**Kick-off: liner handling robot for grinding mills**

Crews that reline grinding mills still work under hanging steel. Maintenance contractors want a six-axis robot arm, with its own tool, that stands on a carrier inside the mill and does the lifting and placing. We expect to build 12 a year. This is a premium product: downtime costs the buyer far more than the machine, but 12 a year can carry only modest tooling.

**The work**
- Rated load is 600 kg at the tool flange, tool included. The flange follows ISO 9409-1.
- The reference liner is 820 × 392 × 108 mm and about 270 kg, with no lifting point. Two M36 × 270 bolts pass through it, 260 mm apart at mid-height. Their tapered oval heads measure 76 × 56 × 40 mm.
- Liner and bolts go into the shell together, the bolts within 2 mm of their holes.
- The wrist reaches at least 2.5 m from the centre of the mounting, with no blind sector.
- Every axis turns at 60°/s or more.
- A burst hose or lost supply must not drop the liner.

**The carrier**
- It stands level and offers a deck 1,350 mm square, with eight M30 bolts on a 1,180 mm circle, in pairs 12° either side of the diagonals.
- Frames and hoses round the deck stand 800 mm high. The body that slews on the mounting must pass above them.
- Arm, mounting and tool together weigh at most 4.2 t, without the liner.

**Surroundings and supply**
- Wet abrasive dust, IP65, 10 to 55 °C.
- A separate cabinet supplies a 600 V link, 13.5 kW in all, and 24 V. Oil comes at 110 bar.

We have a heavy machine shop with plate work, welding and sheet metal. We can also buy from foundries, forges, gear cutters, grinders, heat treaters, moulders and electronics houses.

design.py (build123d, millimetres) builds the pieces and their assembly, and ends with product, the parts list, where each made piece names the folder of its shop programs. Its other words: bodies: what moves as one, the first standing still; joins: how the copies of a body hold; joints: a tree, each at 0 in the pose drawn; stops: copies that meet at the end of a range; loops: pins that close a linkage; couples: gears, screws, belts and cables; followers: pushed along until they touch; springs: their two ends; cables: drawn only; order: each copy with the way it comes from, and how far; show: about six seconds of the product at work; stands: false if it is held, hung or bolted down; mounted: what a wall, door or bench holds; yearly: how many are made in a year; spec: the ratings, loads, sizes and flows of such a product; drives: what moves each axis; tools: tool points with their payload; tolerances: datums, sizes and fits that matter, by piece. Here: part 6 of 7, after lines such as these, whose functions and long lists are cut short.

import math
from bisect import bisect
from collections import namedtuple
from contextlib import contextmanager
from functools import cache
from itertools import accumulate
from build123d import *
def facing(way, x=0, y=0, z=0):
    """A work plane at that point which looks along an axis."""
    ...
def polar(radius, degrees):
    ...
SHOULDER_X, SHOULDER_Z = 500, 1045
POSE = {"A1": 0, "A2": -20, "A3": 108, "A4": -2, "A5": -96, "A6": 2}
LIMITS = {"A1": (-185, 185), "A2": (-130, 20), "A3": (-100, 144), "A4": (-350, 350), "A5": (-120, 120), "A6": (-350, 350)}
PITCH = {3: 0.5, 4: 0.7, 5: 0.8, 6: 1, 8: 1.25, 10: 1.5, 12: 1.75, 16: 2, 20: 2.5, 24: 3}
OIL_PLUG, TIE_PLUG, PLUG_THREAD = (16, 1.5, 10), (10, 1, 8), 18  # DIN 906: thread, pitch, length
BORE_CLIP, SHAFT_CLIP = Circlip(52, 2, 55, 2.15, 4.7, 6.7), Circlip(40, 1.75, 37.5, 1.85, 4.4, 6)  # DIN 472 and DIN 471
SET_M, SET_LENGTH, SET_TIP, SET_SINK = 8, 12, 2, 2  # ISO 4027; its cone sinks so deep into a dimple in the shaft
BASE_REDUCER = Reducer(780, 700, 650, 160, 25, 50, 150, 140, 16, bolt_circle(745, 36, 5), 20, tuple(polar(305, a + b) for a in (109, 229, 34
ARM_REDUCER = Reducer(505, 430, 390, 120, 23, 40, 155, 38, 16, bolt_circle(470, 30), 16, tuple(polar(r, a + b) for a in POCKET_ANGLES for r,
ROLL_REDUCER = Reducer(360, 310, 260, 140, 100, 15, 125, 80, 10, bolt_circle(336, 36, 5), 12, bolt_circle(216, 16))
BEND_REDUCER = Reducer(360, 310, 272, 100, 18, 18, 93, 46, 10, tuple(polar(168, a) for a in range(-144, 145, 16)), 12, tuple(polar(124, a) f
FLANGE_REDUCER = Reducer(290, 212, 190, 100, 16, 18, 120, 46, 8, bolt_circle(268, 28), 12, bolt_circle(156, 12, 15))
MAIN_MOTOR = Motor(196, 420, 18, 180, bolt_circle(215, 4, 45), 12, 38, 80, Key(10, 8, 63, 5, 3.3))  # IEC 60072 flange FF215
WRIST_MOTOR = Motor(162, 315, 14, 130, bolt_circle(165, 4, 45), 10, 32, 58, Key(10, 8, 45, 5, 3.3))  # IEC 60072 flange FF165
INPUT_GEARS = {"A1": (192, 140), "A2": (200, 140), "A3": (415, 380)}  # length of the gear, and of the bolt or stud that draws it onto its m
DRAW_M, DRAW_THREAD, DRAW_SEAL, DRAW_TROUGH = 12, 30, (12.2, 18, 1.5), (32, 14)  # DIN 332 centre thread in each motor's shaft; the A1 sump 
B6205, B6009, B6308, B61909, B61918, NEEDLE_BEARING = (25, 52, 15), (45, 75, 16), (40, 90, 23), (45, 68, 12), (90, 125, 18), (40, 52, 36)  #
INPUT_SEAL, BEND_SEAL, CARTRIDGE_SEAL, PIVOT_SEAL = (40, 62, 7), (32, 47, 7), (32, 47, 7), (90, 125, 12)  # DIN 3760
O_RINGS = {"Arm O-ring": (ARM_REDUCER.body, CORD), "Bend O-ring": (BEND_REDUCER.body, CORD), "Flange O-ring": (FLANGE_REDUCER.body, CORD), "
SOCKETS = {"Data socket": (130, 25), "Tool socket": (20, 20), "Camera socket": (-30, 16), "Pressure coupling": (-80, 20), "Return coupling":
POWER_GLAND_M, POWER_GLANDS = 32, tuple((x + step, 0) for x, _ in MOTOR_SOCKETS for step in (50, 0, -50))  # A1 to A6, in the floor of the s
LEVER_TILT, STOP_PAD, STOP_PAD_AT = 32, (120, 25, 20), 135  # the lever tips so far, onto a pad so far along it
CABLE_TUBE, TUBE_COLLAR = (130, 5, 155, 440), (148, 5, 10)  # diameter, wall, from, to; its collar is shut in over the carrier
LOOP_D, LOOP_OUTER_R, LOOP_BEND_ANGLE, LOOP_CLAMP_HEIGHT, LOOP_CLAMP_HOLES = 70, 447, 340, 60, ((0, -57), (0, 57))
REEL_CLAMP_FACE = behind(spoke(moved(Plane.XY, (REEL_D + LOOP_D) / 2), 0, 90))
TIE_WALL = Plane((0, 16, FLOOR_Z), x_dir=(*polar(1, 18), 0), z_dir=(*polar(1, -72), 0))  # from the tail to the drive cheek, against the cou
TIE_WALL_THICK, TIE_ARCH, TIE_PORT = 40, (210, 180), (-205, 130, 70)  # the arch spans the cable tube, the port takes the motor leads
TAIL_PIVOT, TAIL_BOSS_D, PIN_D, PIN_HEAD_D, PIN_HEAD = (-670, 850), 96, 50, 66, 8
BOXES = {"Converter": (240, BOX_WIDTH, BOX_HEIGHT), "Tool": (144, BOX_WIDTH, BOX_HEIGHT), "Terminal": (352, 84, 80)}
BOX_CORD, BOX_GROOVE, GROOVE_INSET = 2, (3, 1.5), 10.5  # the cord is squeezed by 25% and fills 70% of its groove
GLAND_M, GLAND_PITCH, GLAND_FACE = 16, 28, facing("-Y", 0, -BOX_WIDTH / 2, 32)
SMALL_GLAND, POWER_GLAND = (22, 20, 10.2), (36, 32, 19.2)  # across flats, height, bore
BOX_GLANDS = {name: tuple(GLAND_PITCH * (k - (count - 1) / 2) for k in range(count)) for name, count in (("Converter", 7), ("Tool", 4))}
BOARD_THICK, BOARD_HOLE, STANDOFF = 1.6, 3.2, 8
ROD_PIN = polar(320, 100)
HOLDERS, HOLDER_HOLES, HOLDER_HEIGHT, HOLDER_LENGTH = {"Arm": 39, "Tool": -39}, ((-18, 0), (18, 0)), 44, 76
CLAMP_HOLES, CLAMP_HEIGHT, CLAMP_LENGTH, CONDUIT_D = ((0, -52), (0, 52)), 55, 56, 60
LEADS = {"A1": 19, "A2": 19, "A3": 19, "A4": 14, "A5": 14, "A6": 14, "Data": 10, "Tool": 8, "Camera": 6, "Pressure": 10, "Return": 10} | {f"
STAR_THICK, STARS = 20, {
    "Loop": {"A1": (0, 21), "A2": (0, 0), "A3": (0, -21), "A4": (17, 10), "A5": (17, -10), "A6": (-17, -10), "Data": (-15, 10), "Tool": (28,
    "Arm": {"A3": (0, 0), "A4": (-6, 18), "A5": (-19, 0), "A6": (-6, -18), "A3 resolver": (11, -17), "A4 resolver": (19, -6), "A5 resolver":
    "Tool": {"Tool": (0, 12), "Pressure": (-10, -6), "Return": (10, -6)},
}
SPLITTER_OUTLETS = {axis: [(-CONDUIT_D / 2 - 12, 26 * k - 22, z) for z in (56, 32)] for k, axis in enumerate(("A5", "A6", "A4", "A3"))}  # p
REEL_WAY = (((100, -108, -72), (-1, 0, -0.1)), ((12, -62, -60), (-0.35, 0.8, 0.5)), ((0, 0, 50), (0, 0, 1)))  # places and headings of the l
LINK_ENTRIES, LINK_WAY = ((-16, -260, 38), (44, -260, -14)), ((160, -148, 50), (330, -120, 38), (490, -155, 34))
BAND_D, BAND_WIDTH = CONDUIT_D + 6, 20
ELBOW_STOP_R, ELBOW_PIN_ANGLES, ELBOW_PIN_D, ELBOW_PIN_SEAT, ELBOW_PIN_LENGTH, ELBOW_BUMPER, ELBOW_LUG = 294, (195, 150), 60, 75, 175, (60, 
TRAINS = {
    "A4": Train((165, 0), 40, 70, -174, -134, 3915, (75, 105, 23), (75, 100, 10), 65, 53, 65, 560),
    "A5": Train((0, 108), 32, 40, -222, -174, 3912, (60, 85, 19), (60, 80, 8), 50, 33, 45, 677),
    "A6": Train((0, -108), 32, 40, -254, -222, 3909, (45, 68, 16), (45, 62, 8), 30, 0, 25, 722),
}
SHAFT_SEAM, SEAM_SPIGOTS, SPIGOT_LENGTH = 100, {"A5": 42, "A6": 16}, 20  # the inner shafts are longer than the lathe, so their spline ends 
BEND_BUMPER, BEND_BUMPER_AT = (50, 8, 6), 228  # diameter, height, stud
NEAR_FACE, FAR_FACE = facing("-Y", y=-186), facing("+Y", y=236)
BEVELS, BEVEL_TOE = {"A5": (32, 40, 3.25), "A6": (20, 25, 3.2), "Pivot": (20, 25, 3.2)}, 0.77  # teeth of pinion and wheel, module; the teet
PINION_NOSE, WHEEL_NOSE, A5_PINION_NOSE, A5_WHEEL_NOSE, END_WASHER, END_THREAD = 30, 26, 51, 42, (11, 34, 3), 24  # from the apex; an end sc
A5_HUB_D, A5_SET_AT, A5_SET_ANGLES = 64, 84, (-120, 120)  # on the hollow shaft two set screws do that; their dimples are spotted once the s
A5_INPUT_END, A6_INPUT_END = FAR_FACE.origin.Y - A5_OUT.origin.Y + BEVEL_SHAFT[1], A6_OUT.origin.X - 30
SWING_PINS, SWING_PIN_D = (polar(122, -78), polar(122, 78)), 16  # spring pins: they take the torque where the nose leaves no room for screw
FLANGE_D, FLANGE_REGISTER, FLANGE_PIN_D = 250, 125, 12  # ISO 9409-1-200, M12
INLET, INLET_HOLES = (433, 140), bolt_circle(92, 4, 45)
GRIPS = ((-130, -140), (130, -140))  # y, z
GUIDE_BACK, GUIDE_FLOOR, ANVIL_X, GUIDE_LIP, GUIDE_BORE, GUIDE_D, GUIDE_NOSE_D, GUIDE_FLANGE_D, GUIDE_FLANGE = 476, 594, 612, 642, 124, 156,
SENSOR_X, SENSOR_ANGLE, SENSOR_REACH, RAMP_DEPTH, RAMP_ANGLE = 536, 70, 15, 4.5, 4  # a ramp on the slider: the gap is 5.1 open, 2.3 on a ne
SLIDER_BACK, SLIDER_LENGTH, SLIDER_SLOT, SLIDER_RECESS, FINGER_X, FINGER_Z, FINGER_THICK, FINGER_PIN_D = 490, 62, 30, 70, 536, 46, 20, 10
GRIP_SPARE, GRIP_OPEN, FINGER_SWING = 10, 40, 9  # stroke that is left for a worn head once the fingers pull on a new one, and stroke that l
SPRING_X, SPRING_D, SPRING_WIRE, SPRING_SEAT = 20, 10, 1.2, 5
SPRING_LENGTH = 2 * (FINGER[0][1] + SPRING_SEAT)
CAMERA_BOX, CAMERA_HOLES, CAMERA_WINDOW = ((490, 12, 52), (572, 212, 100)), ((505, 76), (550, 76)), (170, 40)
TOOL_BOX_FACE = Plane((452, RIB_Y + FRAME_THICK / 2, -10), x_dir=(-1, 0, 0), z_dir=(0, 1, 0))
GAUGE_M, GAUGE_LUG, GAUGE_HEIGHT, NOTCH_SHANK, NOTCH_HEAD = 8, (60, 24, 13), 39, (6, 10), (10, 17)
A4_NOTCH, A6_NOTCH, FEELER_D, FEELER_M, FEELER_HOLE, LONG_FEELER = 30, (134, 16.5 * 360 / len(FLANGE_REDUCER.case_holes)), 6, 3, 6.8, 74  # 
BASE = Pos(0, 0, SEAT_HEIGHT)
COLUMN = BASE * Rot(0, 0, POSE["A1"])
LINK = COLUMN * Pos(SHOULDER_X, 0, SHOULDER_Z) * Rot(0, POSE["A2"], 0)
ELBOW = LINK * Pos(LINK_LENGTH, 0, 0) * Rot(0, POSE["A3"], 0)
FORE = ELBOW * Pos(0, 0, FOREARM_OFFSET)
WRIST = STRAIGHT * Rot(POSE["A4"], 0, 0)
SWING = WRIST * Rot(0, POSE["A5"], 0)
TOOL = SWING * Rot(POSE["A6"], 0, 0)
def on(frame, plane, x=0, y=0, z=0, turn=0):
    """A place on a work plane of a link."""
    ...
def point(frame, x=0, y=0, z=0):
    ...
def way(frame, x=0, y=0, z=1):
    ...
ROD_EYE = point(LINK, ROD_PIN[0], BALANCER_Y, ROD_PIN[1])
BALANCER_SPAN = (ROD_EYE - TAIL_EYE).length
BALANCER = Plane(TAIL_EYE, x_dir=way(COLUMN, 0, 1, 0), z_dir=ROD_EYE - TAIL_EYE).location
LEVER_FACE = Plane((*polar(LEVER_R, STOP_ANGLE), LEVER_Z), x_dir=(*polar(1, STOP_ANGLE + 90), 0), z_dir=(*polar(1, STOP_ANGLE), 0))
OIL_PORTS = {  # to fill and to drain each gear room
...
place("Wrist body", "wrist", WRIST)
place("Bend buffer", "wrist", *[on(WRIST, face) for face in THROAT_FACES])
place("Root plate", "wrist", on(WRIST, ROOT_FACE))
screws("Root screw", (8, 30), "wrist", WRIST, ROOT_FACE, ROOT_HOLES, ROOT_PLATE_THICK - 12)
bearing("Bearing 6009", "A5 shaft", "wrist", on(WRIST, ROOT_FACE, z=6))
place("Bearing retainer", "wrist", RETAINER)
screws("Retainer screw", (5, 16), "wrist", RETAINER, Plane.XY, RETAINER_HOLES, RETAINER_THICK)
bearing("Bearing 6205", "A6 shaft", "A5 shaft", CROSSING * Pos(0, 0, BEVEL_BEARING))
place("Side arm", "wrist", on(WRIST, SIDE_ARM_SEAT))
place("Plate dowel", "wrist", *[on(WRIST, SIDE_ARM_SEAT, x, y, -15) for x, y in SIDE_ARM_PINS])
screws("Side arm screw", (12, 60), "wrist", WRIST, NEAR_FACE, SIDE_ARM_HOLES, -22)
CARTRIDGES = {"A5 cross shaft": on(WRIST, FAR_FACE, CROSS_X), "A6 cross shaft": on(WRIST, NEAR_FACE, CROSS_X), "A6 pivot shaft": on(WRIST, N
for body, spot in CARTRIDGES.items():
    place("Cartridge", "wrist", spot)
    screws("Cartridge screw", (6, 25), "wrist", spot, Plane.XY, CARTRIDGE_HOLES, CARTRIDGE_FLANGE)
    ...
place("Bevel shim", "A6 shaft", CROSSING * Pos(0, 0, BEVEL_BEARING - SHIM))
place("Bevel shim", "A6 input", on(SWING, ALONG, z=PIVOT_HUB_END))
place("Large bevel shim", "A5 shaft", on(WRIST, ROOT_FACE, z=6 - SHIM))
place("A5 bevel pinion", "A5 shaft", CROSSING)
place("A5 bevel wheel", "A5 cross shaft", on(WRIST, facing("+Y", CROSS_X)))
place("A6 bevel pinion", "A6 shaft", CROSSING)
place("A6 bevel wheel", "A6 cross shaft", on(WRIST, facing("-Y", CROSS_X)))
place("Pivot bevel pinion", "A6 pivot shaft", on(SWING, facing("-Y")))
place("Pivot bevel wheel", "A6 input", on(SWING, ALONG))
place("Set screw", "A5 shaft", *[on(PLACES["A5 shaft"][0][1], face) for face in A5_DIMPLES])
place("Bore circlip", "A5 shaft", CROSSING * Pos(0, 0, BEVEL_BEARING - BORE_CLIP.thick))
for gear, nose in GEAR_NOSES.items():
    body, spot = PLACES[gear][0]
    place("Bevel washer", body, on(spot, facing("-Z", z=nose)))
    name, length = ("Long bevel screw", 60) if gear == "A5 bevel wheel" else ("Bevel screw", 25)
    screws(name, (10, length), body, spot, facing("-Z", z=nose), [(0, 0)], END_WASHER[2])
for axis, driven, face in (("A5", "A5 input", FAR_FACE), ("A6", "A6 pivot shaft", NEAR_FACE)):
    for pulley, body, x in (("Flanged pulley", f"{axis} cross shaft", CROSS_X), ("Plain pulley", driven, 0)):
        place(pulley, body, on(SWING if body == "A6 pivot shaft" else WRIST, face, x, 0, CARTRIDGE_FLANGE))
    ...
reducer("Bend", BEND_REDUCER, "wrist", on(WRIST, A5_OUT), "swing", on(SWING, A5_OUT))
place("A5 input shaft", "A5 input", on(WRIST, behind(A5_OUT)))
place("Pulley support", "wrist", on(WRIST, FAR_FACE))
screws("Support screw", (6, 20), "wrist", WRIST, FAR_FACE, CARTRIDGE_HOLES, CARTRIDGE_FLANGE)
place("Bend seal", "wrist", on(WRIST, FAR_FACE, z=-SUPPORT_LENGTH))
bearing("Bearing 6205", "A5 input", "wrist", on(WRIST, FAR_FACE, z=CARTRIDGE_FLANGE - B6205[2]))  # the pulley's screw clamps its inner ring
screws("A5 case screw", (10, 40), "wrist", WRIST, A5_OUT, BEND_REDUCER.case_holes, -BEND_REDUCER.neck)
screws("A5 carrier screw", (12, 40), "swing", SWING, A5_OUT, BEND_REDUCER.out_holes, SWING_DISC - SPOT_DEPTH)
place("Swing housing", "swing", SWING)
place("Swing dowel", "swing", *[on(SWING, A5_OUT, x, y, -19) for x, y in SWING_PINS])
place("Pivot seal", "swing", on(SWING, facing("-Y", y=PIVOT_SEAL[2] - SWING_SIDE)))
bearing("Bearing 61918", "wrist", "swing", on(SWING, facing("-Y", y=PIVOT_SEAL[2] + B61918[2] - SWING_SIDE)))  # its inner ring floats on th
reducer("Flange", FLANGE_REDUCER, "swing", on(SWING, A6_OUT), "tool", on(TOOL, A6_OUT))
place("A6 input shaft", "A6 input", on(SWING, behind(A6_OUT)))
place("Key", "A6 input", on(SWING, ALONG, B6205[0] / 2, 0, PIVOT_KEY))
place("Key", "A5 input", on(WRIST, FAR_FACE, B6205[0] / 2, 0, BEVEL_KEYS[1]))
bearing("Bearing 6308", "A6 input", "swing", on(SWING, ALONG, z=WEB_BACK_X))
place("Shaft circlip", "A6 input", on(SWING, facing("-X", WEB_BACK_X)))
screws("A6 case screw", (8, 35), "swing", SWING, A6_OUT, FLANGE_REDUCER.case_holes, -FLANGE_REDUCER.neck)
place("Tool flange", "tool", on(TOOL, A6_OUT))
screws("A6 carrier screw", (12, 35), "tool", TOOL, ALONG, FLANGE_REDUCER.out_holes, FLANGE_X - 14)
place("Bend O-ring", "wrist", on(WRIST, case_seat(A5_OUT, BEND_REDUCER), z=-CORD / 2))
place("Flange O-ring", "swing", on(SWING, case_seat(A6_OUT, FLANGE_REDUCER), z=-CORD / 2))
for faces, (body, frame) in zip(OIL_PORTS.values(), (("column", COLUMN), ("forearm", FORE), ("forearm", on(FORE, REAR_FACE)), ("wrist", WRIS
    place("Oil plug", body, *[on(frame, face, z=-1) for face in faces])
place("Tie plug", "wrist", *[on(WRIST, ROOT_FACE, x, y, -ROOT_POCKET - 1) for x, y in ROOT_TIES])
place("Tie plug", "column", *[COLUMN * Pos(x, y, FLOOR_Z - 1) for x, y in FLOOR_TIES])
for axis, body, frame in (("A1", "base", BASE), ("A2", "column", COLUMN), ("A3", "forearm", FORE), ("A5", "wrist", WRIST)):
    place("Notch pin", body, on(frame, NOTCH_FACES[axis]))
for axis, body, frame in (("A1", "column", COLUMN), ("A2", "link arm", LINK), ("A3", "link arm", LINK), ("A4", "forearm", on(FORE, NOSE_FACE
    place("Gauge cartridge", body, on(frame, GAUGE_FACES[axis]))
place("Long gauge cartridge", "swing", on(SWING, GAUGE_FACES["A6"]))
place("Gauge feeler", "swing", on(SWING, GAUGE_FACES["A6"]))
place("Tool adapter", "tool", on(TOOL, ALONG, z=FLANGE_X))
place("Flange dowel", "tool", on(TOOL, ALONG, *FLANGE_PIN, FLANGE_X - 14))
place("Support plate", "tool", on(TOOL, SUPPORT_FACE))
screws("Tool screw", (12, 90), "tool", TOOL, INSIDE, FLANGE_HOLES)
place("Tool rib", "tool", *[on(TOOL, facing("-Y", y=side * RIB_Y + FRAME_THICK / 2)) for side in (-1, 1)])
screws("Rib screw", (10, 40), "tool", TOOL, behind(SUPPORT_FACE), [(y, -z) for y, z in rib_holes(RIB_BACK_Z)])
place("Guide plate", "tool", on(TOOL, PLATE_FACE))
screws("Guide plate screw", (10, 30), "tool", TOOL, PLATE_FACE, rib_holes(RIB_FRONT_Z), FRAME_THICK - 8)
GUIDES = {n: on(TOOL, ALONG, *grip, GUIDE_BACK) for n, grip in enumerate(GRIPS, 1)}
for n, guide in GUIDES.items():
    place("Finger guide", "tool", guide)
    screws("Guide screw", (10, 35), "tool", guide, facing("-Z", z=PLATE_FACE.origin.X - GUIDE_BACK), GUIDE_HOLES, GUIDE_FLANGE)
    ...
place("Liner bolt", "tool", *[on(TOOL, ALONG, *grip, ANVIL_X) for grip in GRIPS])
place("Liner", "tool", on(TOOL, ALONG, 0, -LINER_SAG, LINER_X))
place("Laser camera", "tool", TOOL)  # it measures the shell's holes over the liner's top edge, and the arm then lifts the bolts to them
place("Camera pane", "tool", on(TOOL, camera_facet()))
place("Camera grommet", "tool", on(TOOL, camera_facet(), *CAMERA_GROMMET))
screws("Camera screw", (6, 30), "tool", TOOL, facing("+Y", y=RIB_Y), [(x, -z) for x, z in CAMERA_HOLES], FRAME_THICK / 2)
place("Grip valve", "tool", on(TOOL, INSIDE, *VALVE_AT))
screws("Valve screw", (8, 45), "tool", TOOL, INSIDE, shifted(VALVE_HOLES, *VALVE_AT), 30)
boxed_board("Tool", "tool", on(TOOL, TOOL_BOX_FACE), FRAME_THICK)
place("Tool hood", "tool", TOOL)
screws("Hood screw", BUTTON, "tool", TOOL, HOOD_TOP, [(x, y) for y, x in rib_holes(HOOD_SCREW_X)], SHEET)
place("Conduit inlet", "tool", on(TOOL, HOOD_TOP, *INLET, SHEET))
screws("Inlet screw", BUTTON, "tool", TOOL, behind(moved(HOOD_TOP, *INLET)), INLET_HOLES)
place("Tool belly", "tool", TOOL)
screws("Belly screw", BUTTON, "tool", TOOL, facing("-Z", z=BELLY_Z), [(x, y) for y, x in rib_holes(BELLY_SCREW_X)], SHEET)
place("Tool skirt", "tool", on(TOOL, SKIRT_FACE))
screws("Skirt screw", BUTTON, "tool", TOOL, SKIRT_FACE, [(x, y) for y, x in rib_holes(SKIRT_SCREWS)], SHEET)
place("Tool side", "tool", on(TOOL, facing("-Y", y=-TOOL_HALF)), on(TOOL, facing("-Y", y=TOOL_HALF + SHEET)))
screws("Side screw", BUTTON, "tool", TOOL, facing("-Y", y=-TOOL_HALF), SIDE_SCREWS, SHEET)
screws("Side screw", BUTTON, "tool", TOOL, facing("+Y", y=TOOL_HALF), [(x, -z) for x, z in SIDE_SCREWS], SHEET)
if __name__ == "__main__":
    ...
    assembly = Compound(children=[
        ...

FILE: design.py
        *copies("Swing dowel", make_spring_pin(SWING_PIN_D, 40, 3)),  # Swing dowel
        *copies("Pivot seal", make_lip_seal(*PIVOT_SEAL)),  # Pivot seal
        *copies("Bearing 61918 inner ring", make_inner_ring(*B61918, 0)),  # Bearing 61918 inner ring
        *copies("Bearing 61918 outer ring", make_outer_ring(*B61918)),  # Bearing 61918 outer ring
        *copies("Flange reducer case", make_reducer_case(FLANGE_REDUCER)),  # Flange reducer case
        *copies("Flange reducer bearing", make_reducer_bearing(FLANGE_REDUCER)),  # Flange reducer bearing
        *copies("Flange reducer seal", make_reducer_seal(FLANGE_REDUCER)),  # Flange reducer seal
        *copies("Flange reducer carrier", make_reducer_carrier(FLANGE_REDUCER)),  # Flange reducer carrier
        *copies("A6 input shaft", make_a6_input()),  # A6 input shaft
        *copies("Bearing 6308 inner ring", make_inner_ring(*B6308)),  # Bearing 6308 inner ring
        *copies("Bearing 6308 outer ring", make_outer_ring(*B6308)),  # Bearing 6308 outer ring
        *copies("Shaft circlip", make_circlip(SHAFT_CLIP)),  # Shaft circlip
        *copies("A6 case screw", make_screw(*SCREWS["A6 case screw"])),  # A6 case screw
        *copies("Tool flange", make_tool_flange()),  # Tool flange
        *copies("A6 carrier screw", make_screw(*SCREWS["A6 carrier screw"])),  # A6 carrier screw
        *copies("Bend O-ring", make_o_ring(*O_RINGS["Bend O-ring"])),  # Bend O-ring
        *copies("Flange O-ring", make_o_ring(*O_RINGS["Flange O-ring"])),  # Flange O-ring
        *copies("Oil plug", make_plug(OIL_PLUG)),  # Oil plug
        *copies("Tie plug", make_plug(TIE_PLUG)),  # Tie plug
        *copies("Notch pin", make_notch_pin()),  # Notch pin
        *copies("Gauge cartridge", make_gauge()),  # Gauge cartridge
        *copies("Long gauge cartridge", make_long_gauge()),  # Long gauge cartridge
        *copies("Gauge feeler", make_feeler()),  # Gauge feeler
        *copies("Tool adapter", make_tool_adapter()),  # Tool adapter
        *copies("Flange dowel", make_dowel(FLANGE_PIN_D, 80)),  # Flange dowel
        *copies("Support plate", make_support_plate()),  # Support plate
        *copies("Tool screw", make_screw(*SCREWS["Tool screw"])),  # Tool screw
        *copies("Tool rib", make_tool_rib()),  # Tool rib
        *copies("Rib screw", make_screw(*SCREWS["Rib screw"])),  # Rib screw
        *copies("Guide plate", make_guide_plate()),  # Guide plate
        *copies("Guide plate screw", make_screw(*SCREWS["Guide plate screw"])),  # Guide plate screw
        *copies("Finger guide", make_finger_guide()),  # Finger guide
        *copies("Guide screw", make_screw(*SCREWS["Guide screw"])),  # Guide screw
        *copies("Grip cylinder", make_cylinder()),  # Grip cylinder
        *copies("Cylinder screw", make_screw(*SCREWS["Cylinder screw"])),  # Cylinder screw
        *copies("Grip sensor", make_sensor()),  # Grip sensor
        *copies("Grip piston", make_piston()),  # Grip piston
        *copies("Slider", make_slider()),  # Slider
        *copies("Finger", make_finger()),  # Finger
        *copies("Finger pin", make_dowel(FINGER_PIN_D, 50)),  # Finger pin
        *copies("Finger spring", make_finger_spring()),  # Finger spring
        *copies("Liner bolt", make_liner_bolt()),  # Liner bolt
        *copies("Liner", make_liner()),  # Liner
        *copies("Laser camera", make_camera()),  # Laser camera
        *copies("Camera pane", make_camera_pane()),  # Camera pane
        *copies("Camera grommet", make_grommet()),  # Camera grommet
        *copies("Camera screw", make_screw(*SCREWS["Camera screw"])),  # Camera screw
        *copies("Grip valve", make_valve()),  # Grip valve
        *copies("Valve screw", make_screw(*SCREWS["Valve screw"])),  # Valve screw
        *copies("Tool box", make_tool_box()),  # Tool box
        *copies("Tool box screw", make_screw(*SCREWS["Tool box screw"])),  # Tool box screw
        *copies("Tool board", make_tool_board()),  # Tool board
        *copies("Tool lid seal", make_box_seal("Tool")),  # Tool lid seal
        *copies("Tool lid", make_tool_lid()),  # Tool lid
        *copies("Tool hood", make_tool_hood()),  # Tool hood
        *copies("Hood screw", make_screw(*SCREWS["Hood screw"])),  # Hood screw
        *copies("Conduit inlet", make_inlet()),  # Conduit inlet
        *copies("Inlet screw", make_screw(*SCREWS["Inlet screw"])),  # Inlet screw
        *copies("Tool belly", make_tool_belly()),  # Tool belly
        *copies("Belly screw", make_screw(*SCREWS["Belly screw"])),  # Belly screw
        *copies("Tool skirt", make_tool_skirt()),  # Tool skirt
        *copies("Skirt screw", make_screw(*SCREWS["Skirt screw"])),  # Skirt screw
        *copies("Tool side", make_tool_side()),  # Tool side
        *copies("Side screw", make_screw(*SCREWS["Side screw"])),  # Side screw
    ])


# ================================================================ pieces
BLACK, ORANGE, STEEL, DARK = "#1b1a1a paint", "#d4500f paint", "steel", "blackened steel"
IRON, ALLOY, PLATE, MILD, THIN, TOUGH, CASE, BAR, LIGHT = "ductile iron", "aluminium A356", "structural steel S355", "mild steel S235", "steel DC01", "alloy steel 42CrMo4", "case-hardening steel 16MnCr5", "steel C45", "aluminium 6061-T6"
MADE = (
    (PLATE, ORANGE, ("Seat foot", "Seat drum", "Seat gusset", "Seat top")),
    (IRON, BLACK, ("Base", "Column", "Link arm", "Wrist body", "Swing housing")),
    (ALLOY, BLACK, ("Forearm", "Cheek cover", "Belt cover")),
    (LIGHT, BLACK, ("Motor plate", "Side arm", "Tool adapter")),
    (LIGHT, "aluminium", ("Converter box", "Converter lid", "Tool box", "Tool lid", "Terminal box")),
    ("wear steel 450 HB", BLACK, ("Stop lever",)),
    (PLATE, BLACK, ("Cheek plate", "Clamp bracket", "Support plate", "Guide plate", "Tool rib")),
    (MILD, BLACK, ("Connector panel", "Exit bracket", "Loop tray", "Loop drum plate", "Loop drum shell", "Loop drum hub")),
    (MILD, "zinc steel", ("Cable tube",)),
    (PLATE, DARK, ("Bearing retainer",)),
    (THIN, BLACK, ("Tool hood", "Tool belly", "Tool skirt", "Tool side")),
    (TOUGH, "zinc steel", ("Stop dog",)),
    (BAR, BLACK, ("Nose flange",)),
    (BAR, DARK, ("Root plate", "Cartridge", "Pulley support", "Pin cap", "Gear housing")),
    (TOUGH, DARK, ("Tail pin", "Rod pin", "Elbow stop pin", "Tool flange", "Finger guide", "Slider", "Finger")),
    (TOUGH, STEEL, ("A4 shaft", "A5 shaft", "A6 shaft", "A5 spline end", "A6 spline end", "Bevel shaft")),
    (CASE, STEEL, ("A4 pinion", "A5 pinion", "A6 pinion", "A4 wheel", "A5 wheel", "A6 wheel")),
    (MILD, BLACK, ("Conduit bail",)),
    ("spring steel", STEEL, ("Finger spring",)),
    ("FR4", "green plastic", ("Converter board", "Tool board")),
)
PIECES = {name: {"folder": name.lower().replace(" ", "_"), "material": material, "finish": finish} for material, finish, names in MADE for name in names}
PIECES["Link arm"]["inside"] = ORANGE

def thread(m, start, end, male=False, pitch=None):
    return {"male": male, "d": m, "pitch": pitch or PITCH[m], "from": start, "to": end}


def buy(name, what, finish=STEEL, grams=None, material="steel", **more):
    PIECES[name] = {"bought": what, "finish": finish, "material": material, **({"grams": grams} if grams else {}), **more}


for name, (standard, m, length) in SCREWS.items():
    PIECES[name] = {"bought": f"{standard} M{m}x{length}", "finish": ORANGE if name in ("A3 case screw", "A3 carrier screw", "A4 case screw", "A6 case screw") else DARK}
for name, unit, ratio, text, kg, inputs in (
    ("Base", BASE_REDUCER, 225, "hollow two-stage cycloidal reducer, 14000 N m, 90 kN m tilting", 300, {"A1 input gear": 2}),
    ("Arm", ARM_REDUCER, 240, "two-stage cycloidal reducer, 14000 N m, 44 kN m tilting", 150, {"A2 input gear": 2.1, "A3 input gear": 4}),
    ("Roll", ROLL_REDUCER, 146, "hollow-shaft cycloidal reducer, 4500 N m, 18 kN m tilting", 58, {"A4 input shaft": 1.6}),
    ("Bend", BEND_REDUCER, 163, "flat cycloidal reducer, 4500 N m, 12 kN m tilting", 45, {"A5 input shaft": 1.4}),
    ("Flange", FLANGE_REDUCER, 83, "cycloidal reducer, 2200 N m, 7 kN m tilting", 29, {"A6 input shaft": 1.9}),
):
    what = f"{text}, {ratio}:1, oil filled"
    buy(f"{name} reducer case", what, ORANGE if unit is ARM_REDUCER else BLACK, kg * 320)
    buy(f"{name} reducer carrier", what, DARK, kg * 640, threads=[thread(unit.out_m, (x, y, 0), (x, y, 2 - 2 * unit.out_m)) for x, y in unit.out_holes])
    buy(f"{name} reducer bearing", what, "chrome", kg * 20)
    buy(f"{name} reducer seal", what, "#5a3226 rubber", unit.carrier // 4, "rubber FKM")
    for gear, gear_kg in inputs.items():
        buy(gear, what, STEEL, gear_kg * 1000)
for name, room in (("Base", "A1"), ("Roll", "A4")):
    PIECES[f"{name} reducer case"]["threads"] = [thread(OIL_PLUG[0], face.origin, face.offset(-PLUG_THREAD).origin, pitch=OIL_PLUG[1]) for face in OIL_PORTS[room]]
for name, end in (("A5 input shaft", A5_INPUT_END), ("A6 input shaft", A6_INPUT_END)):
    PIECES[name]["threads"] = [thread(10, (0, 0, end), (0, 0, end - END_THREAD))]
for name, motor, what, kg in (("Main", MAIN_MOTOR, "AC servomotor 600 V 8.5 kW 3000 rpm, 70 N m at stall (220 N m peak), with resolver and 24 V brake 120 N m", 59), ("Wrist", WRIST_MOTOR, "AC servomotor 600 V 4.5 kW 3000 rpm, 28 N m at stall (85 N m peak), with resolver and 24 V brake 32 N m", 30)):
    buy(f"{name} motor", what, BLACK, kg * 720 - 400)
    buy(f"{name} motor bearing", what, "chrome", 400)
    buy(f"{name} rotor", what, STEEL, kg * 280, threads=[thread(DRAW_M, (0, 0, motor.reach), (0, 0, motor.reach - DRAW_THREAD))])
for name, hub, grams in (("A5", "with a bearing seat", (1250, 2000)), ("A6", "with a short hub", (280, 560)), ("Pivot", "with a long hub", (380, 560))):
    what = "spiral bevel gears {}:{} module {}, case-hardened and lapped as a pair".format(*BEVELS[name])
    buy(f"{name} bevel pinion", f"{what}: the pinion, {hub}", STEEL, grams[0])
    buy(f"{name} bevel wheel", f"{what}: the wheel", STEEL, grams[1])
PIECES["A5 bevel pinion"]["threads"] = [thread(SET_M, face.origin, face.offset((TRAINS["A5"].journal - A5_HUB_D) / 2).origin) for face in A5_SET_FACES]
for half, share in (("inner", 0.35), ("outer", 0.65)):  # a bearing that is pressed on both rings has clearance C4
    for number, clearance, size, grams in ((6205, "C4", B6205, 130), (6009, "C4", B6009, 245), (6308, "CN", B6308, 630), (61909, "CN", B61909, 130), (61918, "CN", B61918, 590)):
        buy(f"Bearing {number} {half} ring", "sealed ball bearing {} {} {} x {} x {}".format(number, clearance, *size), STEEL, grams * share)
    for t, grams in zip(TRAINS.values(), (520, 290, 180)):
        buy(f"Bearing {t.number} {half} ring", "double-row angular contact ball bearing {} C4 {} x {} x {}".format(t.number, *t.bearing), STEEL, grams * share)
for name, standard in (("Anchor washer", "ISO7089 M24"), ("Stop dowel", "ISO2338 20x140"), ("Earth washer", "ISO7089 M8"), ("Earth nut", "ISO4032 M8"), ("Draw nut", "ISO4032 M12"), ("Plate dowel", "ISO2338 10x30"), ("Flange dowel", "ISO2338 12x80"), ("Finger pin", "ISO2338 10x50")):
    PIECES[name] = {"bought": standard}
for name, (bore, cord) in O_RINGS.items():
    PIECES[name] = {"bought": f"ORING {bore}x{cord}", "material": "rubber FKM"}
for name, (m, pitch, length), grams in (("Oil plug", OIL_PLUG, 13), ("Tie plug", TIE_PLUG, 4)):
    buy(name, f"taper screw plug DIN 906 M{m} x {pitch}", DARK, grams, threads=[thread(m, (0, 0, 0), (0, 0, -length), True, pitch)])
for name, finish, grams in (("Counterbalance barrel", BLACK, 88000), ("Counterbalance rod", "chrome", 15000)):
    buy(name, "hydropneumatic counterbalance 100/50 x 500, 80 to 180 bar, with two nitrogen accumulators, a bushed barrel eye and a spherical bearing in the rod eye", finish, grams)  # 84 kN with the link arm level: it takes 26 of the 35 kN m on A2
for name, head in (("Foot dowel", "round"), ("Relieved dowel", "diamond")):
    buy(name, f"hardened locating pin, 20 m6 shank, {head} head 20 f7 x 32", STEEL, 140)
buy("Swing dowel", "heavy slotted spring pin ISO 8752 16 x 40", DARK, 36, "spring steel")  # 85 kN in single shear; A5's peak would put 45 on each
buy("Tail washer", "bronze thrust washer 50 x 78 x 4", "bronze", 100, "phosphor bronze")
GRIP_CYLINDER = "hydraulic cylinder 50/28 x 50, 110 bar, with a flanged pilot check valve and a 0.075 l nitrogen pressure reservoir on its rod side"
buy("Grip cylinder", GRIP_CYLINDER, DARK, 4500)
buy("Grip piston", GRIP_CYLINDER, "chrome", 700, threads=[thread(16, (0, 0, SLIDER_BACK - GUIDE_BACK), (0, 0, SLIDER_BACK - GUIDE_BACK + 22), True)])
buy("Key", "parallel key DIN 6885 A 8 x 7 x 20", STEEL, 8)
buy("Flanged pulley", "timing pulley HTD 32-8M-30 with flanges, bore 25 with keyway", STEEL, 1300)
buy("Plain pulley", "timing pulley HTD 32-8M-30 without flanges, bore 25 with keyway", STEEL, 1250)
for name in ("Pulley washer", "Bevel washer"):
    buy(name, "large washer DIN 440 R 11 x 34 x 3", STEEL, 19)
buy("Pinion washer", "large washer DIN 440 R 13.5 x 44 x 4", STEEL, 43)
buy("Draw stud", "stud bolt DIN 976 B M12 x 380, 8.8", DARK, 280, threads=[thread(DRAW_M, (0, 0, 0), (0, 0, INPUT_GEARS["A3"][1]), male=True)])
buy("Draw bolt seal", "steel sealing ring DIN 7603 A 12 x 18 x 1.5", STEEL, 2)  # keeps the reducer's oil out of the gear's bore
buy("Needle bearing", "needle roller bearing RNA 69/32, 40 x 52 x 36, 48 kN dynamic", STEEL, 160)
buy("Bore circlip", "circlip for bores DIN 472 52 x 2", DARK, 8, "spring steel", flexible=True)
buy("Shaft circlip", "circlip for shafts DIN 471 40 x 1.75", DARK, 6, "spring steel", flexible=True)
buy("Set screw", "set screw with cone point ISO 4027 M8 x 12", DARK, 3, threads=[thread(SET_M, (0, 0, SET_LENGTH - SET_SINK), (0, 0, 1), True)])
for name, grams in (("Idler hub", 200), ("Idler roller", 540)):
    buy(name, "eccentric tension pulley HTD 24-8M-30 on needle bearings", STEEL, grams)
buy("Toothed belt", "timing belt HTD 808-8M-30, polyurethane with carbon cords, 3000 N working pull", "black rubber", 110, "TPU")  # 850 N at A5's rated torque, 2100 N at its peak
for name, size in (("Input seal", INPUT_SEAL), ("Bend seal", BEND_SEAL), ("Cartridge seal", CARTRIDGE_SEAL), ("Pivot seal", PIVOT_SEAL), *[(f"{axis} wheel seal", t.seal) for axis, t in TRAINS.items()]):
    buy(name, "radial lip seal DIN 3760 {} x {} x {}".format(*size), "#5a3226 rubber", size[1] * size[2] // 20, "rubber FKM")
buy("Carrier cap", "sealing end cap 47 x 7", "#5a3226 rubber", 18, "rubber FKM")
buy("End cap", "sealing end cap 35 x 7", "#5a3226 rubber", 12, "rubber FKM")
buy("Bevel shim", "shim ring DIN 988 25 x 35 x 1", STEEL, 4)
buy("Large bevel shim", "shim ring DIN 988 45 x 55 x 1", STEEL, 6)
buy("Stack shim", "shim ring DIN 988 55 x 68 x 1", STEEL, 10)
for name, bore in (("Converter lid seal", 205), ("Tool lid seal", 144), ("Terminal box seal", 240)):
    buy(name, f"O-ring {bore} x {BOX_CORD}", "black rubber", 2, "rubber NBR")
buy("Stop pad", "polyurethane buffer block 120 x 25 x 20, 95 Shore A", "black rubber", 75, "TPU")
buy("Lever shim", "shim ring DIN 988 20 x 28 x 1.5", STEEL, 4)
buy("Window guard", "rubber edge grommet strip for 10 mm plate, 790 long", "black rubber", 70, "rubber EPDM")
buy("Shoulder guard", "rubber edge grommet strip for 10 mm plate, 690 long", "black rubber", 60, "rubber EPDM")
buy("Tube guard", "rubber edge grommet strip for a 6 mm wall, 400 long", "black rubber", 35, "rubber EPDM")
buy("Camera grommet", "slit push-in rubber grommet for a 12 hole in 2 mm sheet", "black rubber", 1, "rubber EPDM")
for name, holes in STARS.items():
    buy(f"{name} star", f"slit rubber cable star for conduit {LOOP_D if name == 'Loop' else CONDUIT_D}, with {len(holes)} holes", "black rubber", 50, "rubber NBR")
buy("Earth lug", "angled ring terminal M8, 16 mm2", "copper", 12, "copper")
buy("Link buffer", "stop buffer 90 x 70 x 48, polyamide", "grey plastic", 320, "PA6")
for name, (d, height, m), grams in (("Elbow buffer", ELBOW_BUMPER, 190), ("Bend buffer", BEND_BUMPER, 55)):  # the stops hold a drive's peak torque; after a crash at speed their buffers are renewed
    buy(name, f"polyurethane buffer {d} x {height}, 95 Shore A, with a steel striker face and an M{m} stud", "black rubber", grams, "TPU", threads=[thread(m, (0, 0, 0), (0, 0, -2 * m), True)])
buy("Motor socket", "coded heavy-duty panel socket, size 24 B, IP65, 1000 V: ten 70 A contacts (120 A for 10 s), six 16 A for the brakes, and earth", "zinc", 480, "aluminium")
buy("Data socket", "keyed panel socket M25, IP67, potted on its lead: 24 V and resolver data", "zinc", 80)
buy("Tool socket", "keyed panel socket M20, IP67, potted on its lead: 24 V 8 A, release line, earth and bus", "zinc", 60)
buy("Camera socket", "keyed panel socket M16, IP67, potted on its lead: Ethernet", "zinc", 30)
buy("Pressure coupling", "flat-face hydraulic quick coupling DN 6, M20 x 1.5, 250 bar", "zinc", 110)
buy("Return coupling", "flat-face hydraulic quick coupling DN 10, M25 x 1.5, 250 bar", "zinc", 190)
for socket, (_, hole) in SOCKETS.items():
    PIECES[socket]["threads"] = [thread(hole, (0, 0, 0), (0, 0, -12), True, 1.5)]
for name, m, grams in (("Cable gland", GLAND_M, 25), ("Power gland", POWER_GLAND_M, 110)):
    buy(name, f"EMC cable gland M{m} x 1.5, IP68, with a sealing insert to suit its leads", "nickel", grams, "brass", threads=[thread(m, (0, 0, 0), (0, 0, -10), True, 1.5)])
buy("Standoff", "hexagon spacer M3 x 8, male and female", "brass", 2, "brass", threads=[thread(3, (0, 0, 0), (0, 0, -6), True), thread(3, (0, 0, STANDOFF), (0, 0, STANDOFF - 6))])
buy("Harness splitter", "end splitter for conduit 60, with eight sealed outlets for unbroken leads", "black plastic", 500, "PA6")
buy("Conduit clamp", "split clamp with foot and a rib that locks in the corrugation of conduit 60", "black plastic", 220, "PA6")
buy("Loop clamp", "split clamp with foot and a rib that locks in the corrugation of conduit 70", "black plastic", 260, "PA6")
buy("Conduit holder", "long split clamp with threaded inserts and a rib that locks in the corrugation of conduit 60", "black plastic", 200, "PA6-GF30", threads=[thread(6, (x, y, 0), (x, y, 12)) for x, y in HOLDER_HOLES])
buy("Conduit inlet", "flanged split clamp and cord grip for conduit 60", BLACK, 450, "aluminium", threads=[thread(6, (x, y, 0), (x, y, 10)) for x, y in INLET_HOLES])
buy("Eye bolt", "lifting eye bolt DIN 580 M20", "#27508c paint", 450, threads=[thread(20, (0, 0, 0), (0, 0, -30), True)])
buy("Breather", "breather plug M12 x 1.5 with a membrane, IP67", "copper", 110, "brass", threads=[thread(12, (0, 0, 0), (0, 0, -10), True, 1.5)])
GAUGE_THREAD = thread(GAUGE_M, (0, 0, 0), (0, 0, -12), True)
buy("Gauge cartridge", "mastering gauge cartridge with cap and sprung feeler, 12 travel", "copper", 60, threads=[GAUGE_THREAD])
buy("Long gauge cartridge", "mastering gauge cartridge with cap and tapped sprung plunger, 12 travel", "copper", 170, threads=[GAUGE_THREAD, thread(FEELER_M, (0, 0, -12), (0, 0, -2))])
buy("Gauge feeler", "gauge feeler 6 x 62 with an M3 stud", STEEL, 14, threads=[thread(FEELER_M, (0, 0, -12), (0, 0, -5), True)])
buy("Notch pin", "mastering notch pin 10 x 17, hardened, 6 m6 shank", STEEL, 12)
buy("Grip sensor", "analogue inductive sensor M12 x 1, 24 V, 0 to 10 V over 0 to 6 mm, IP67", "nickel", 30, "brass", threads=[thread(12, (0, 0, 0), (0, 0, -SENSOR_REACH), True, 1)])
buy("Laser camera", "laser triangulation camera 24 V 10 W, IP67", "grey paint", 1300, "aluminium", threads=[thread(6, (x, CAMERA_BOX[1][1], z), (x, CAMERA_BOX[1][1] - 14, z)) for x, z in CAMERA_HOLES])
buy("Camera pane", "toughened glass 190 x 56 x 3", "clear", 80, "glass")
buy("Grip valve", "spring-return solenoid valves NG3 in series on one subplate, a 3/2 enable valve and a 4/2 valve, 15 l/min, 24 V 30 W each, IP65", "blue paint", 3800)
buy("Liner", "mill shell liner 820 x 392 x 108", "#3a3330 paint", 268000, prop=True)
buy("Liner bolt", "oval-head liner bolt M36 x 270", STEEL, 2550, prop=True)


def named(name, *numbers):
    return [f"{name}-{k}" for k in numbers or range(1, len(PLACES[name]) + 1)]


def rings(name, number):
    return [f"Bearing {name} {half} ring-{number}" for half in ("inner", "outer")]


SPOTS = {copy: spot for name in PLACES for copy, (_, spot) in zip(named(name), PLACES[name])}
BODIES = {}
for name in PLACES:
    for copy, (body, _) in zip(named(name), PLACES[name]):
        BODIES.setdefault(body, []).append(copy)

# ================================================================ joins
JOINS = [[a, b, "weld"] for a in ("Seat foot-1", "Seat top-1") for b in ("Seat drum-1", *named("Seat gusset"))]  # MAG fillet welds
JOINS += [[gusset, "Seat drum-1", "weld"] for gusset in named("Seat gusset")]
JOINS += [[f"Loop drum {part}-1", "Loop drum plate-1", "weld"] for part in ("shell", "hub")]
JOINS += [[f"{axis} spline end-1", f"{axis} shaft-1", "weld"] for axis in SEAM_SPIGOTS]  # TIG all round, ground flush
JOINS += [["Conduit bail-1", "Link arm-1", "glue"]]  # epoxy resin in both sockets
JOINS += [[pad, "Base-1", "glue"] for pad in named("Stop pad")] + [["Camera pane-1", "Tool hood-1", "glue"], ["Tube guard-1", "Cable tube-1", "glue"]]
JOINS += [[star, ring, "clamp"] for star, ring in zip((*named("Loop star"), "Arm star-1", "Tool star-1"), named("Loop clamp") + named("Conduit clamp"))]
JOINS += [["Liner-1", bolt, "rests"] for bolt in named("Liner bolt")]
JOINS += [["Camera grommet-1", "Tool hood-1", "snap"]]
# Every screw goes in with thread locker. Dowels (m6) are drawn at their nominal size
PRESSED = [("Foot dowel-1", "Seat top-1"), ("Relieved dowel-1", "Seat top-1"), ("Stop dowel-1", "Base-1"), *[(copy, "Base reducer carrier-1") for copy in ("Input seal-3", "Needle bearing-1", "Relieved dowel-2")]]
PRESSED += [(pin, "Link arm-1") for pin in named("Elbow stop pin")]  # put in cold
PRESSED += [("Cable tube-1", "Column-1"), ("Input seal-1", "Column-1"), ("Input seal-2", "Forearm-1"), ("Bend seal-1", "Pulley support-1"), ("Plate dowel-1", "Forearm-1"), ("Plate dowel-2", "Forearm-1"), ("Plate dowel-3", "Wrist body-1"), ("Plate dowel-4", "Wrist body-1"), ("Flange dowel-1", "Tool flange-1")]
PRESSED += [("A4 wheel seal-1", "Gear housing-1"), ("A5 wheel seal-1", "A4 wheel-1"), ("A6 wheel seal-1", "A5 wheel-1"), ("End cap-1", "A6 wheel-1"), ("Carrier cap-1", "Bend reducer carrier-1"), ("Carrier cap-2", "Flange reducer carrier-1"), ("Pivot seal-1", "Swing housing-1"), *zip(named("Cartridge seal"), named("Cartridge"))]
PRESSED += [*[(pin, "Bend reducer carrier-1") for pin in named("Swing dowel")], *zip(named("Notch pin"), ("Base reducer case-1", "Column-1", "Arm reducer case-2", "Bend reducer case-1"))]
# The motors' gears slide on over their keys and are screwed to the shafts' ends, so that no force goes through a motor's bearings; bevel gears and pulleys are pressed on while the shaft's other end lies open
PRESSED += [("A4 input shaft-1", "A4 shaft-1"), ("A5 bevel pinion-1", "A5 shaft-1"), ("A6 bevel pinion-1", "A6 shaft-1"), ("A5 bevel wheel-1", "Bevel shaft-1"), ("A6 bevel wheel-1", "Bevel shaft-2"), ("Pivot bevel pinion-1", "Bevel shaft-3"), ("Pivot bevel wheel-1", "A6 input shaft-1")]
PRESSED += [(f"Flanged pulley-{k}", f"Bevel shaft-{k}") for k in (1, 2)] + [("Plain pulley-1", "A5 input shaft-1"), ("Plain pulley-2", "Bevel shaft-3")] + [(f"Finger pin-{k}", f"Slider-{(k + 1) // 2}") for k in range(1, 2 * len(GRIPS) + 1)]
for pair, seats in [(rings(3915, 1), ("A4 wheel-1", "Gear housing-1")), (rings(3912, 1), ("A5 wheel-1", "A4 wheel-1")), (rings(3909, 1), ("A6 wheel-1", "A5 wheel-1")), (rings(6009, 1), ("A5 shaft-1", "Root plate-1")), (rings(6205, 1), ("A6 shaft-1", "A5 bevel pinion-1"))] + [(rings(6205, k), (f"Bevel shaft-{k // 2}", f"Cartridge-{k // 2}")) for k in range(2, 8)]:
    PRESSED += zip(pair, seats)
PRESSED += [("Bearing 61918 outer ring-1", "Swing housing-1"), ("Bearing 61909 inner ring-1", "A6 wheel-1"), ("Bearing 6205 inner ring-8", "A5 input shaft-1"), ("Bearing 6308 inner ring-1", "A6 input shaft-1")]
JOINS += [[a, b, "press"] for a, b in PRESSED]


# ================================================================ joints and drives
def hinge(name, fixed, moves, spot, **more):
    return {"name": name, "type": "hinge", "on": fixed, "moves": moves, "at": point(spot), "axis": way(spot), **more}


def balancer_span(a2):
    x, z = polar(math.hypot(*ROD_PIN), math.degrees(math.atan2(ROD_PIN[1], ROD_PIN[0])) - a2)
    return math.dist((SHOULDER_X + x, SHOULDER_Z + z), TAIL_PIVOT)


ACROSS = facing("+Y")

AXES = {"A1": ("base", "column", BASE), "A2": ("column", "link arm", on(LINK, ACROSS)), "A3": ("link arm", "forearm", on(ELBOW, ACROSS)), "A4": ("forearm", "wrist", on(WRIST, ALONG)), "A5": ("wrist", "swing", on(WRIST, ACROSS)), "A6": ("swing", "tool", on(TOOL, ALONG))}
JOINTS = [hinge(axis, *AXES[axis], range=[end - POSE[axis] for end in LIMITS[axis]]) for axis in AXES]  # the controller's limits, with buffers just beyond them on A1, A2, A3 and A5; it also keeps the tool off the wrist
# The A5 and A6 shafts go round with the wrist, so the controller makes their motors follow A4. That share of a rotor's turn is a hinge of its own, at its bearing
INNER_TRAINS = ("A5", "A6")
JOINTS += [hinge(f"{axis} follow-up", "forearm", f"{axis} follow-up", MOTORS[axis]) for axis in INNER_TRAINS]
JOINTS += [hinge(f"{axis} rotor", body, f"{axis} rotor", spot) for axis, (body, spot) in zip(MOTORS, PLACES["Main motor bearing"] + PLACES["Wrist motor bearing"])]
JOINTS += [hinge(f"{axis} shaft", "wrist" if axis in INNER_TRAINS else "forearm", f"{axis} shaft", on(FORE, ALONG)) for axis in TRAINS]
JOINTS += [hinge(body, "swing" if body == "A6 pivot shaft" else "wrist", body, spot) for body, spot in CARTRIDGES.items()]
JOINTS += [hinge(body, "wrist", body, spot) for body, spot in PLACES["Idler roller"]]  # the belts turn them
JOINTS += [
    hinge("A5 input", "wrist", "A5 input", on(WRIST, FAR_FACE)),
    hinge("A6 input", "swing", "A6 input", on(SWING, ALONG)),
    hinge("trailing stop", "base", "stop lever", on(BASE, LEVER_FACE), range=[-LEVER_TILT, LEVER_TILT], holds_by="load"),
    hinge("barrel swing", "column", "barrel", on(BALANCER, ALONG)),
    {"name": "rod stroke", "type": "slide", "on": "barrel", "moves": "rod", "at": ROD_EYE, "axis": way(BALANCER), "range": [balancer_span(-90) - BALANCER_SPAN - 1, balancer_span(LIMITS["A2"][1]) - BALANCER_SPAN + 1]},  # what A2 uses of the cylinder's stroke
]
FOLLOWERS, SPRINGS, STOPS = [{"joint": "trailing stop", "between": ["Stop lever-1", "Stop dog-1"], "pushed": True}], [], []
STOPS += [{"joint": "trailing stop", "at": side * LEVER_TILT, "between": ["Stop lever-1", pad]} for side, pad in zip((-1, 1), named("Stop pad"))]
for n, guide in GUIDES.items():
    JOINTS.append({"name": f"grip {n}", "type": "slide", "on": "tool", "moves": f"slider {n}", "at": point(guide), "axis": way(guide), "range": [0, GRIP_OPEN]})  # with a new bolt in the fingers; empty, the piston draws back by GRIP_SPARE more
    STOPS += [{"joint": f"grip {n}", "at": 0, "between": [f"Finger-{2 * n - 1}", f"Liner bolt-{n}"]}, {"joint": f"grip {n}", "at": GRIP_OPEN, "between": [f"Grip piston-{n}", f"Grip cylinder-{n}"]}]
    ends = []
    for finger, side in zip(named("Finger", 2 * n - 1, 2 * n), ("upper", "lower")):
        JOINTS.append(hinge(f"{side} finger {n}", f"slider {n}", f"{side} finger {n}", SPOTS[finger] * Pos(0, FINGER_Z, 0), range=[0, FINGER_SWING]))
        FOLLOWERS.append({"joint": f"{side} finger {n}", "between": [finger, f"Finger guide-{n}"], "toward": 1})
        ends.append([f"{side} finger {n}", point(SPOTS[finger], SPRING_X, SPRING_LENGTH / 2)])
    SPRINGS.append({"copy": f"Finger spring-{n}", "from": ends[1], "to": ends[0]})


def geared(follows, drive, ratio, follower, driver, unit=True):
    return {"follows": follows, "drive": drive, "ratio": ratio, "between": [follower, driver], **({"unit": True} if unit else {})}


def bevels(follows, drive, name, sign=1):
    small, large, _ = BEVELS[name]
    return geared(follows, drive, sign * large / small, f"{name} bevel pinion-1", f"{name} bevel wheel-1", False)


def spurs(follows, drive, axis):
    return geared(follows, drive, -TRAINS[axis].wheel / TRAINS[axis].pinion, f"{axis} pinion-1", f"{axis} wheel-1", False)


COUPLES = [
    geared("A1 rotor", "A1", 225, "A1 input gear-1", "Base reducer carrier-1"),
    geared("A2 rotor", "A2", -240, "A2 input gear-1", "Arm reducer carrier-1"),
    geared("A3 rotor", "A3", 240, "A3 input gear-1", "Arm reducer carrier-2"),
    geared("A4 shaft", "A4", 146, "A4 input shaft-1", "Roll reducer case-1"),
    geared("A5 input", "A5", -163, "A5 input shaft-1", "Bend reducer carrier-1"),
    {"follows": "A5 cross shaft", "drive": "A5 input", "between": ["Flanged pulley-1", "Plain pulley-1"], "belt": "Toothed belt-1"},
    bevels("A5 shaft", "A5 cross shaft", "A5"),
    geared("A6 input", "A6", -83, "A6 input shaft-1", "Flange reducer carrier-1"),
    bevels("A6 pivot shaft", "A6 input", "Pivot", -1),
    {"follows": "A6 cross shaft", "drive": "A6 pivot shaft", "between": ["Flanged pulley-2", "Plain pulley-2"], "belt": "Toothed belt-2"},
    bevels("A6 shaft", "A6 cross shaft", "A6"),
    *[spurs(f"{axis} rotor", f"{axis} shaft", axis) for axis in TRAINS],
    *[spurs(f"{axis} follow-up", "A4", axis) for axis in INNER_TRAINS],
]
# N m at the joint, rated and peak (the lesser of the reducer's own and the motor's at low speed x ratio x efficiency), and degrees a second
RATINGS = {"A1": (13000, 35000, 80), "A2": (14000, 35000, 75), "A3": (14000, 35000, 70), "A4": (4500, 11000, 70), "A5": (4500, 11000, 70), "A6": (2200, 5500, 110)}
DRIVES = [{"joint": axis, "by": [f"{size} motor-{k % 3 + 1}", f"{size} rotor-{k % 3 + 1}"], "rated": rated, "peak": peak, "speed": speed, "brake": True} for k, ((axis, (rated, peak, speed)), size) in enumerate(zip(RATINGS.items(), 3 * ["Main"] + 3 * ["Wrist"]))]
DRIVES[4]["with"] = DRIVES[5]["with"] = "A4"  # the A6 motor turns with A5 as well
DRIVES += [{"joint": f"grip {n}", "by": [f"Grip cylinder-{n}", f"Grip piston-{n}"], "rated": 14000, "peak": 14800, "speed": 40} for n in GUIDES]


# ================================================================ cables
def run(body, frame, *points):
    return [(body, point(frame, *p), None) for p in points]


def port(body, frame, at, heading):
    return [(body, point(frame, *at), way(frame, *heading))]


def headed(*parts):
    """The stops of one way, each with its heading."""
    stops = [stop for part in parts for stop in part]
    leg = lambda k: (stops[k + 1][1] - stops[k][1]).normalized() if 0 <= k < len(stops) - 1 else Vector()
    return [(body, at, (heading or leg(k - 1) + leg(k)).normalized()) for k, (body, at, heading) in enumerate(stops)]


def cable(d, *parts, finish="black rubber"):
    return {"d": d, "finish": finish, "through": [list(stop) for stop in headed(*parts)]}


def abreast(stops, side):
    """One lead of a bundle, which starts so far beside the bundle's middle and keeps its place in it."""
    before, lead = stops[0][2], []
    for body, at, heading in stops:
        side, before = side - (before + heading) * (side.dot(heading) / (1 + before.dot(heading))), heading
        lead.append((body, at + side, heading))
    return lead


def band(stop, d=BAND_D, width=BAND_WIDTH):
    body, at, heading = stop
    return cable(d, [(body, at + heading * (side * width / 2), heading) for side in (-1, 1)])


def conduit(stops, *bands):
    """A conduit, with a band round its sleeve at these stops."""
    return [cable(CONDUIT_D, stops, finish="black plastic"), *[band(stops[k]) for k in bands]]


def backward(stops):
    return [(body, at, heading and -heading) for body, at, heading in stops[::-1]]


def plug(axis, k):
    return port("column" if axis in ("A1", "A2") else "forearm", MOTORS[axis], motor_plugs(WRIST_MOTOR if axis in TRAINS else MAIN_MOTOR)[k], (0, 0, -1))


def out_of_star(copy, lead, *parts):
    """A lead leaves its hole in a star, and follows the bundle's way."""
    star, (x, y) = SPOTS[copy], STARS[copy.split()[0]][lead]
    body = next(body for body in BODIES if copy in BODIES[body])
    return abreast(headed(port(body, star, (0, 0, STAR_THICK), (0, 0, -1)), port(body, star, (0, 0, 0), (0, 0, -1)), *parts), way(star, x, y, 0))


def round_base(body, radius, degrees, z, turn):
    return port(body, BASE * Rot(0, 0, degrees), (radius, 0, z), (0, turn, 0))


def riser(lead):
    """From the loop's moving end, in through the drum and up into the cable tube."""
    return out_of_star("Loop star-2", lead, *[port("column", REEL, at, heading) for at, heading in REEL_WAY])


def tube_top(x, y):
    return port("column", COLUMN, (x, y, CABLE_TUBE[3]), (0, 0, 1))


def out_of_column(x):
    return port("column", COLUMN, (x, -140, 555), (0, -1, 0)) + port("column", COLUMN, (x, -215, 555), (0, -1, 0)) + port("column", COLUMN, (x, -325, 660), (0, 0, 1))


def gland(name, k, at, side=0):
    """From a plug on a board out through a gland of its box."""
    body, box = PLACES[f"{name} box"][0]
    mouth = on(box, GLAND_FACE, BOX_GLANDS[name][k] + side)
    start = point(SPOTS[f"{name} board-1"], *at, 11)
    chord = (point(mouth, z=-12) - start).normalized()
    return [(body, start, chord * 2 * chord.dot(way(mouth)) - way(mouth))] + port(body, mouth, (0, 0, -12), (0, 0, 1)) + port(body, mouth, (0, 0, 22), (0, 0, 1))


def into_column(x, z):
    return port("column", COLUMN, (x, -305, z + 50), (0, 0, -1)) + port("column", COLUMN, (x, -250, z), (0, 1, 0))


def through_wall(along, up):
    return port("column", on(COLUMN, TIE_WALL), (TIE_PORT[0] + along, TIE_PORT[1] + up, 0), (0, 0, -1))


def along_wall(along, up, rise):
    return port("column", on(COLUMN, TIE_WALL), (along, up, -32), (-1, rise, 0))


def through_link(k, z):
    """From the cheek, in at the shoulder's axis, along the hollow link arm, and out through its holder."""
    holder = [stop for side in (-1, 1) for stop in port("link arm", SPOTS[f"Conduit holder-{k}"], (side * HOLDER_LENGTH / 2, 0, HOLDER_HEIGHT), (1, 0, 0))]
    return clamp("column", f"Conduit clamp-{k}", STAR_THICK) + port("link arm", LINK, LINK_ENTRIES[k - 1], (0.6, 0.65, 0.47)) + run("link arm", LINK, *[(x, y, z + rise) for x, y, rise in LINK_WAY]) + holder


def clamp(body, copy, star=0, height=CLAMP_HEIGHT):
    return [stop for x in (star - CLAMP_LENGTH / 2, CLAMP_LENGTH / 2) for stop in port(body, SPOTS[copy], (x, 0, height), (1, 0, 0))]


def splitter(axis, k):
    return port("forearm", SPOTS["Harness splitter-1"], SPLITTER_OUTLETS[axis][k], (-1, 0, 0))


def inlet(x, y):
    return port("tool", SPOTS["Conduit inlet-1"], (x, y, 4), (0, 0, -1))


def valve(at, heading):
    return port("tool", SPOTS["Grip valve-1"], at, heading)


def from_tool_box(k, at, side=0):
    """Down out of the box, in through the rib's window, and up."""
    x = TOOL_BOX_FACE.origin.X - BOX_GLANDS["Tool"][k] - side
    return gland("Tool", k, at, side) + port("tool", TOOL, (x, 238, -130), (0, -1, 0)) + port("tool", TOOL, (x, 211, -106), (0, -0.3, 1)) + port("tool", TOOL, (x, 202, -60), (0, 0, 1))


# Supply rails, all fused in the controller's cabinet, where the two-channel stop buttons cut the drives and drop the brakes:
#   earth: both motor sockets -> their own screw on the connector panel; a core in each power lead to the motor's frame, and one in the tool's trunk to the tool
#   600 V link, A1 to A3: 37 A each (100 A peak) -> motor socket 1 -> one unbroken shielded lead of 4 x 10 mm2 to each motor
#   600 V link, A4 to A6: 15 A each (46 A peak) -> motor socket 2 -> one of 4 x 4 mm2 to each; those of A3 to A6 lie in the arm conduit and fan out at the splitter
#   24 V 8 A, brakes: one output for each motor, on a pair inside its power lead
#   24 V 0.5 A, feedback: data socket -> converter board, which excites and reads the six resolvers, each on its own lead
#   24 V 1 A, tool, with its bus: tool socket -> trunk in the tool conduit -> tool board -> camera, two grip sensors
#   24 V 2.6 A, release: switched on by the cabinet's two-channel safety output only while the liner rests on the shell or its rack -> a core of its own in the trunk -> both valve coils.
#     It works the enable valve alone; the 4/2 valve also needs the tool board's switch. The board reads both back, and the controller stops if they disagree with what it asked
#   camera data: camera socket -> Ethernet lead, strapped along the tool conduit -> grommet in the hood -> camera
#   oil, 110 bar: two couplings -> two hoses in the tool conduit -> valves -> two hoses to each cylinder
POWER, SIGNAL = "orange rubber", "green rubber"
FINISHES = dict.fromkeys(LEADS, "black rubber") | dict.fromkeys(("A1", "A3", "A4", "A5", "A6"), POWER) | {"Data": SIGNAL}
ARM_BUNDLE = backward(headed(tube_top(30, -6), run("column", COLUMN, (50, -110, 535), (90, -250, 545), (170, -320, 578), (280, -320, 670))))
TOOL_BUNDLE = backward(headed(tube_top(-10, -38), run("column", COLUMN, (-10, -130, 515), (0, -245, 515), (70, -305, 515), (220, -305, 545), (370, -315, 635))))
LOOP_BEND_R = (LOOP_OUTER_R - REEL_CLAMP_FACE.origin.X) / 2
LOOP = headed(
    clamp("base", "Loop clamp-1", STAR_THICK, LOOP_CLAMP_HEIGHT), *[round_base("base", LOOP_OUTER_R, a, 45, 1) for a in (285, 312, LOOP_BEND_ANGLE)],
    port("base", BASE * Rot(0, 0, LOOP_BEND_ANGLE), (LOOP_OUTER_R - LOOP_BEND_R, LOOP_BEND_R, 50), (-1, 0, 0)),
    *[round_base("column", REEL_CLAMP_FACE.origin.X + 1, a, z, -1) for a, z in ((LOOP_BEND_ANGLE, 58), (290, 68), (240, 80))], backward(clamp("column", "Loop clamp-2", STAR_THICK, LOOP_CLAMP_HEIGHT)),
)
CABLES = [cable(LOOP_D, LOOP, finish="black plastic")]
# in the base, from the panel to the loop's fixed end
for k, axis in enumerate(AXES):
    mouth, y = SPOTS[f"Power gland-{k + 1}"], POWER_GLANDS[k][0]
    turn = port("base", BASE, (-350 + (y + 138) / 3.4, y - 90, 105), (0.15, -1, -0.1)) if y > -100 else []
    CABLES.append(cable(LEADS[axis], port("base", mouth, (0, 0, 24 - BOXES["Terminal"][2]), (0, 0, 1)), port("base", mouth, (0, 0, POWER_GLAND[1]), (0, 0, 1)), turn, backward(out_of_star("Loop star-1", axis)), finish=FINISHES[axis]))
for socket, (y, _) in SOCKETS.items():
    lead = socket.split()[0]
    turn = port("base", BASE, (-375 + y / 8, y - 70, 160), (0.2, -1, -0.3)) if y > -100 else []
    CABLES.append(cable(LEADS[lead], port("base", SPOTS[f"{socket}-1"], (0, 0, -12), (0, 0, -1)), turn, backward(out_of_star("Loop star-1", lead)), finish=FINISHES[lead]))
